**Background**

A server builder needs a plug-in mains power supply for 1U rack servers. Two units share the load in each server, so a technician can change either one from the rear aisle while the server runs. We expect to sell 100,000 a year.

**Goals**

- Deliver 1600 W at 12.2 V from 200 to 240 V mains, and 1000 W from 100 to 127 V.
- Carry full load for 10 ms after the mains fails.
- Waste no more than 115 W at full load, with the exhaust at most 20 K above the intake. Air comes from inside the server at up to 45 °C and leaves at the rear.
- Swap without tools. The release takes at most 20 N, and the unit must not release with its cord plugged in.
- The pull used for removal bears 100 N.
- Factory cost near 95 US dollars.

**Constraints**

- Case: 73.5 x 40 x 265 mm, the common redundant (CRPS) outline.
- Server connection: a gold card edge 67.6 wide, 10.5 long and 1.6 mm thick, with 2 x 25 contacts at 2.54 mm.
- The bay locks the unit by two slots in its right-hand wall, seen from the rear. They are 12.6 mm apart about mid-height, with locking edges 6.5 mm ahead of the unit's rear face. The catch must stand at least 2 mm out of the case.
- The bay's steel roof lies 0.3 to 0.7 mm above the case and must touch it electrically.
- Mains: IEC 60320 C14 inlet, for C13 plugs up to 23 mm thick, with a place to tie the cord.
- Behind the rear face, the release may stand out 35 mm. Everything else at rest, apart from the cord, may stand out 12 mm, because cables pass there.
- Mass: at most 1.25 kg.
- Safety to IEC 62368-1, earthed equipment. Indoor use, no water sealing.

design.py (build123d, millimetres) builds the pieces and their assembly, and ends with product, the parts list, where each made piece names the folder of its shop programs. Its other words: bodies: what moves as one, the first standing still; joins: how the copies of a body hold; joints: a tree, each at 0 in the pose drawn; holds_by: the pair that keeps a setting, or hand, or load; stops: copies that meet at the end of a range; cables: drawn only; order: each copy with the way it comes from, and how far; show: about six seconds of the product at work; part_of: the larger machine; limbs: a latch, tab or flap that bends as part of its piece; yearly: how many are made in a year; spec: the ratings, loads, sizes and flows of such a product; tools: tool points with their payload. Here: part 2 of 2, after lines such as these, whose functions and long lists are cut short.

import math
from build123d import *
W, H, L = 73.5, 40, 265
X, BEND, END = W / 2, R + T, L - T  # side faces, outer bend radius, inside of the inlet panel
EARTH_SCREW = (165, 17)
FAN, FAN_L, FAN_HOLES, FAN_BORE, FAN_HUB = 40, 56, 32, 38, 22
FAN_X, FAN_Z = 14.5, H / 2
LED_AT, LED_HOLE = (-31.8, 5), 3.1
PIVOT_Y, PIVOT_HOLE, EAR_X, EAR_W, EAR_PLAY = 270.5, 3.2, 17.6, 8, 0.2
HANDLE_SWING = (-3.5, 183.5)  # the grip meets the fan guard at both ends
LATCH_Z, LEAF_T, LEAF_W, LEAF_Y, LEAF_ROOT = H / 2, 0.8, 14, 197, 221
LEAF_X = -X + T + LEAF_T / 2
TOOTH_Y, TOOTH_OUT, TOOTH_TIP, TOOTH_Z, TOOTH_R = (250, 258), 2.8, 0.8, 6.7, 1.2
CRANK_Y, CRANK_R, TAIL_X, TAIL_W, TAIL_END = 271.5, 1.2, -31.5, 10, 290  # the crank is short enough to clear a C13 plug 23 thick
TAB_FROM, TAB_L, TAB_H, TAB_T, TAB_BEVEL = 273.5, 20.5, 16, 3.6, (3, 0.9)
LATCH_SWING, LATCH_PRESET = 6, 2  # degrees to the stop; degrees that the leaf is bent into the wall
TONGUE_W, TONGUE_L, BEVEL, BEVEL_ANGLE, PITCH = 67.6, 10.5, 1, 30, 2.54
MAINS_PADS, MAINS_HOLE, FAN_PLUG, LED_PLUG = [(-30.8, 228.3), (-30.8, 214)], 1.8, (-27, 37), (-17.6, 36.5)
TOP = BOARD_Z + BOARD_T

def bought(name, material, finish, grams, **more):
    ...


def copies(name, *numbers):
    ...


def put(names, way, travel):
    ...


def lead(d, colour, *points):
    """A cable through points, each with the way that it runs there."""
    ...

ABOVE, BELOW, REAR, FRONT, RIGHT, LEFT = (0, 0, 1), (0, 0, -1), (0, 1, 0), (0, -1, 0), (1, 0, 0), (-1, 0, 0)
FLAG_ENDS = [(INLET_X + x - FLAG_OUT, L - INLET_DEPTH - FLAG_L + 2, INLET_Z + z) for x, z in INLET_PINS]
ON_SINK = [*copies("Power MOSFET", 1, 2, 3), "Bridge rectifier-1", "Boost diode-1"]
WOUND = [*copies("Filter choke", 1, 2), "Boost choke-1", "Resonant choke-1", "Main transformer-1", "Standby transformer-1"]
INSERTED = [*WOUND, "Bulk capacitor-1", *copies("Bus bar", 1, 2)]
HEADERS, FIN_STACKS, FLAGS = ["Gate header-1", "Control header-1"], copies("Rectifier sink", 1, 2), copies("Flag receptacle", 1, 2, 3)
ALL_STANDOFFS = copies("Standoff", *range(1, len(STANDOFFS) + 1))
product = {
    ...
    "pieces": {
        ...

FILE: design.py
        "Pivot rivet": bought("shoulder rivet, shoulder 3 x 1.2, shank 2", "steel", "zinc steel", 0.2, set=True),
    },
    "bodies": {"case": [], "handle": ["Handle bail-1", "Handle grip-1", *copies("Pivot rivet", 1, 2)], "outlet rotor": ["Outlet rotor-1"], "intake rotor": ["Intake rotor-1"]},

    "joins": [["Handle grip-1", "Handle bail-1", "overmould"], ["Release tab-1", "Latch-1", "overmould"],
              ["Mains inlet-1", "Inlet panel-1", "snap"], ["Status LED-1", "Inlet panel-1", "glue"],
              *[[film, "Cover-1", "glue"] for film in ("Rating label-1", "Serial label-1", "Cover liner-1")],  # self-adhesive; the liner's end is free under the clip
              *[[standoff, "Base-1", "stake"] for standoff in ALL_STANDOFFS],
              *[[rivet, "Handle bail-1", "stake"] for rivet in copies("Pivot rivet", 1, 2)],
              *[[flag, "Mains inlet-1", "press"] for flag in FLAGS],  # pushed on its tabs
              *[[part, "Main board-1", "solder"] for part in ON_SINK + INSERTED + HEADERS + FIN_STACKS],
              *[[header, "Control card-1", "solder"] for header in HEADERS],
              *[[part, "Main board-1", "glue"] for part in (*WOUND, "Bulk capacitor-1")]],  # by beads of silicone that are not drawn
    "joints": [{"name": "handle", "type": "hinge", "on": "case", "moves": "handle", "at": [FAN_X, PIVOT_Y, FAN_Z], "axis": RIGHT, "range": HANDLE_SWING, "holds_by": "hand"},
               *[{"name": rotor, "type": "hinge", "on": "case", "moves": rotor, "at": [FAN_X, END, FAN_Z], "axis": REAR} for rotor in ("outlet rotor", "intake rotor")]],
    # The leaf bends along its length, with about 13 N at the tab; it is taken as a hinge near its root
    "limbs": [{"name": "latch", "of": "Latch-1", "box": [[-X - 4, LEAF_ROOT, 0], [0, TAIL_END + 1, H]], "at": [LEAF_X, LEAF_ROOT, LATCH_Z],
               "axis": BELOW, "range": [0, LATCH_SWING], "with": ["Release tab-1"]}],
    "stops": [{"joint": "latch", "at": LATCH_SWING, "between": ["latch", "Inlet panel-1"]},
              *[{"joint": "handle", "at": end, "between": ["Handle grip-1", "Fan guard-1"]} for end in HANDLE_SWING]],
    # The plugs of fan and lamp, the reinforced sleeve that their leads share and its silicone tacks are not drawn
    "cables": [lead(2.6, "brown", (FLAG_ENDS[0], LEFT), ((-30.5, 239, 20), ABOVE), ((-30.8, 233.5, 25.5), FRONT), ((*MAINS_PADS[0], 20), BELOW), ((*MAINS_PADS[0], TOP), BELOW)),
               lead(2.6, "blue", (FLAG_ENDS[1], LEFT), ((-30.8, 235, 30), FRONT), ((-30.8, 222, 30), FRONT), ((*MAINS_PADS[1], 22), BELOW), ((*MAINS_PADS[1], TOP), BELOW)),
               lead(2.4, "#8fb82a", (FLAG_ENDS[2], LEFT), ((-26.8, 236, 24), FRONT), ((-27, 226, 32.5), FRONT), ((-31, 211, 34), FRONT), ((-33, 198, 29.5), FRONT),
                    ((-33.6, 182, 17), FRONT), ((-33.6, EARTH_SCREW[0] + 8, EARTH_SCREW[1]), FRONT)),
               lead(3, "black", ((-2.5, END - FAN_L, 32), FRONT), ((-10, 192, 33), FRONT), ((-10, 100, 33), FRONT),
                    ((-20, 62, 30), FRONT), ((*FAN_PLUG, TOP + 6), BELOW)),
               *[lead(1.2, colour, ((LED_AT[0] + side * PITCH / 2, END - 5, LED_AT[1]), FRONT), ((-25, 253 + side * 0.7, LED_AT[1]), RIGHT), ((-9 - side * 0.7, 247.5, 12), ABOVE),
                      ((-9 - side * 0.7, 238, 35), FRONT), *[((-11.5 - side * 0.7, y, 35.7), FRONT) for y in (192, 100)], ((-17.6 - side * 0.7, 60, 34), FRONT),
                      ((LED_PLUG[0], LED_PLUG[1] + side, TOP + 6), BELOW))
                 for colour, side in (("grey", -1), ("red", 1))]],
    "order": [
        put(["Base-1"], ABOVE, 50),
        put(ALL_STANDOFFS, ABOVE, 45),
        put(["Inlet panel-1"], REAR, 25),
        put(copies("Panel rivet", 1, 2), LEFT, 6),
        put(["Panel rivet-3"], BELOW, 6),
        put(["Status LED-1"], FRONT, 12),
        put(["Mains inlet-1"], REAR, 35),
        {"group": "latch", "steps": [{"put": ["Latch-1"]}, put(["Release tab-1"], REAR, 25)]},  # the tab is moulded on
        {"put": ["@latch"], "path": [[4, 0, 0], [0, 75, 0]]},
        put(copies("Latch rivet", 1, 2), LEFT, 6),
        put(["Earth screw-1"], LEFT, 8),
        *[put([part], RIGHT, 8) for part in ("Toothed washer-1", "Earth terminal-1", "Earth nut-1")],
        put(["Liner-1"], ABOVE, 45),  # its near flap bends past the lugs
        {"group": "sink", "steps": [{"put": ["Heat sink-1"]}, *[{"put": parts, "path": [[0.5, 0, 0], [0, 0, -30]]} for parts in (["Thermal pad-1"], ON_SINK)],
                                    put([*copies("MOSFET screw, thread lock", 1, 2, 3), "Bridge screw, thread lock-1", "Diode screw, thread lock-1"], RIGHT, 35)]},
        {"group": "card", "steps": [{"put": ["Control card-1"]}, put(HEADERS, LEFT, 10)]},
        {"group": "board", "steps": [{"put": ["Main board-1"]}, put(FIN_STACKS, ABOVE, 35), put(INSERTED, ABOVE, 35), put(["@sink"], ABOVE, 35),
                                     put(copies("Sink screw, thread lock", 1, 2), BELOW, 10), put(["@card"], ABOVE, 35)]},
        {"put": ["@board"], "path": [[0, 0, 2.5], [6, -3, 0], [0, 0, 45]]},  # lowered beside the lugs, with the liner's far flap folded out
        put([*copies("Board screw, thread lock", 1, 2, 3, 4, 5, 6), "Nylon screw-1"], ABOVE, 35),
        {"put": FLAGS, "path": [[0, -6, 0], [0, 0, 30]]},
        {"put": ["Fan frame-1", "Outlet rotor-1", "Intake rotor-1"], "path": [[0, 0, 2], [-0.6, 0, 0], [0, 0, 42]]},
        put(["Fan guard-1"], REAR, 15),
        put(copies("Fan screw", 1, 2, 3, 4), REAR, 12),
        {"group": "handle", "steps": [{"put": ["Handle bail-1"]}, put(["Handle grip-1"], BELOW, 15)]},  # the grip is moulded on
        put(["@handle"], REAR, 15),
        put(["Pivot rivet-1"], RIGHT, 7),
        put(["Pivot rivet-2"], LEFT, 7),
        {"group": "cover", "steps": [{"put": ["Cover-1"]}, put(["Grounding clip-1"], BELOW, 10), put(copies("Clip rivet", 1, 2), ABOVE, 6), put(["Cover liner-1"], BELOW, 10)]},
        {"put": ["@cover"], "path": [[0, 0, 0.9], [0, -2.3, 0], [0, 0, 45]]},
        put(copies("Case screw", 1, 2, 3), ABOVE, 8),
        put(copies("Case screw", 4, 5, 6), RIGHT, 8),
        put(["Rating label-1", "Serial label-1"], ABOVE, 5),
    ],
    "show": [{"light": True, "seconds": 0.5}, {"move": {"outlet rotor": 1080, "intake rotor": -1080}, "seconds": 2, "steady": True},
             {"move": {"handle": 90}, "seconds": 1}, {"move": {"latch": LATCH_SWING}, "seconds": 0.8},
             {"move": {"latch": 0}, "seconds": 0.7}, {"move": {"handle": 0}, "seconds": 1}],
    "spec": {"size": [TONGUE_L + TAB_FROM + TAB_L, W + TOOTH_OUT, None], "grams": 1100, "volts": 230, "watts": 1600,
             "mates": [["Base-1", "CRPS"], ["Mains inlet-1", "C14"], ["Inlet panel-1", "fan 40 seat"]],
             "swap": {"pull": REAR, "grip": "Handle grip-1", "release": "latch", "tools": False},
             "air": {"in": FRONT, "watts": 102, "rise": 15},
             "amps": {"Bus bar-1": 66, "Bus bar-2": 66},  # as if the board's planes took none of the return
             "live": {"Heat sink-1": 400},  # screwed to the primary return
             "loads": [{"on": "Handle grip-1", "newtons": 100, "way": REAR}]},
}
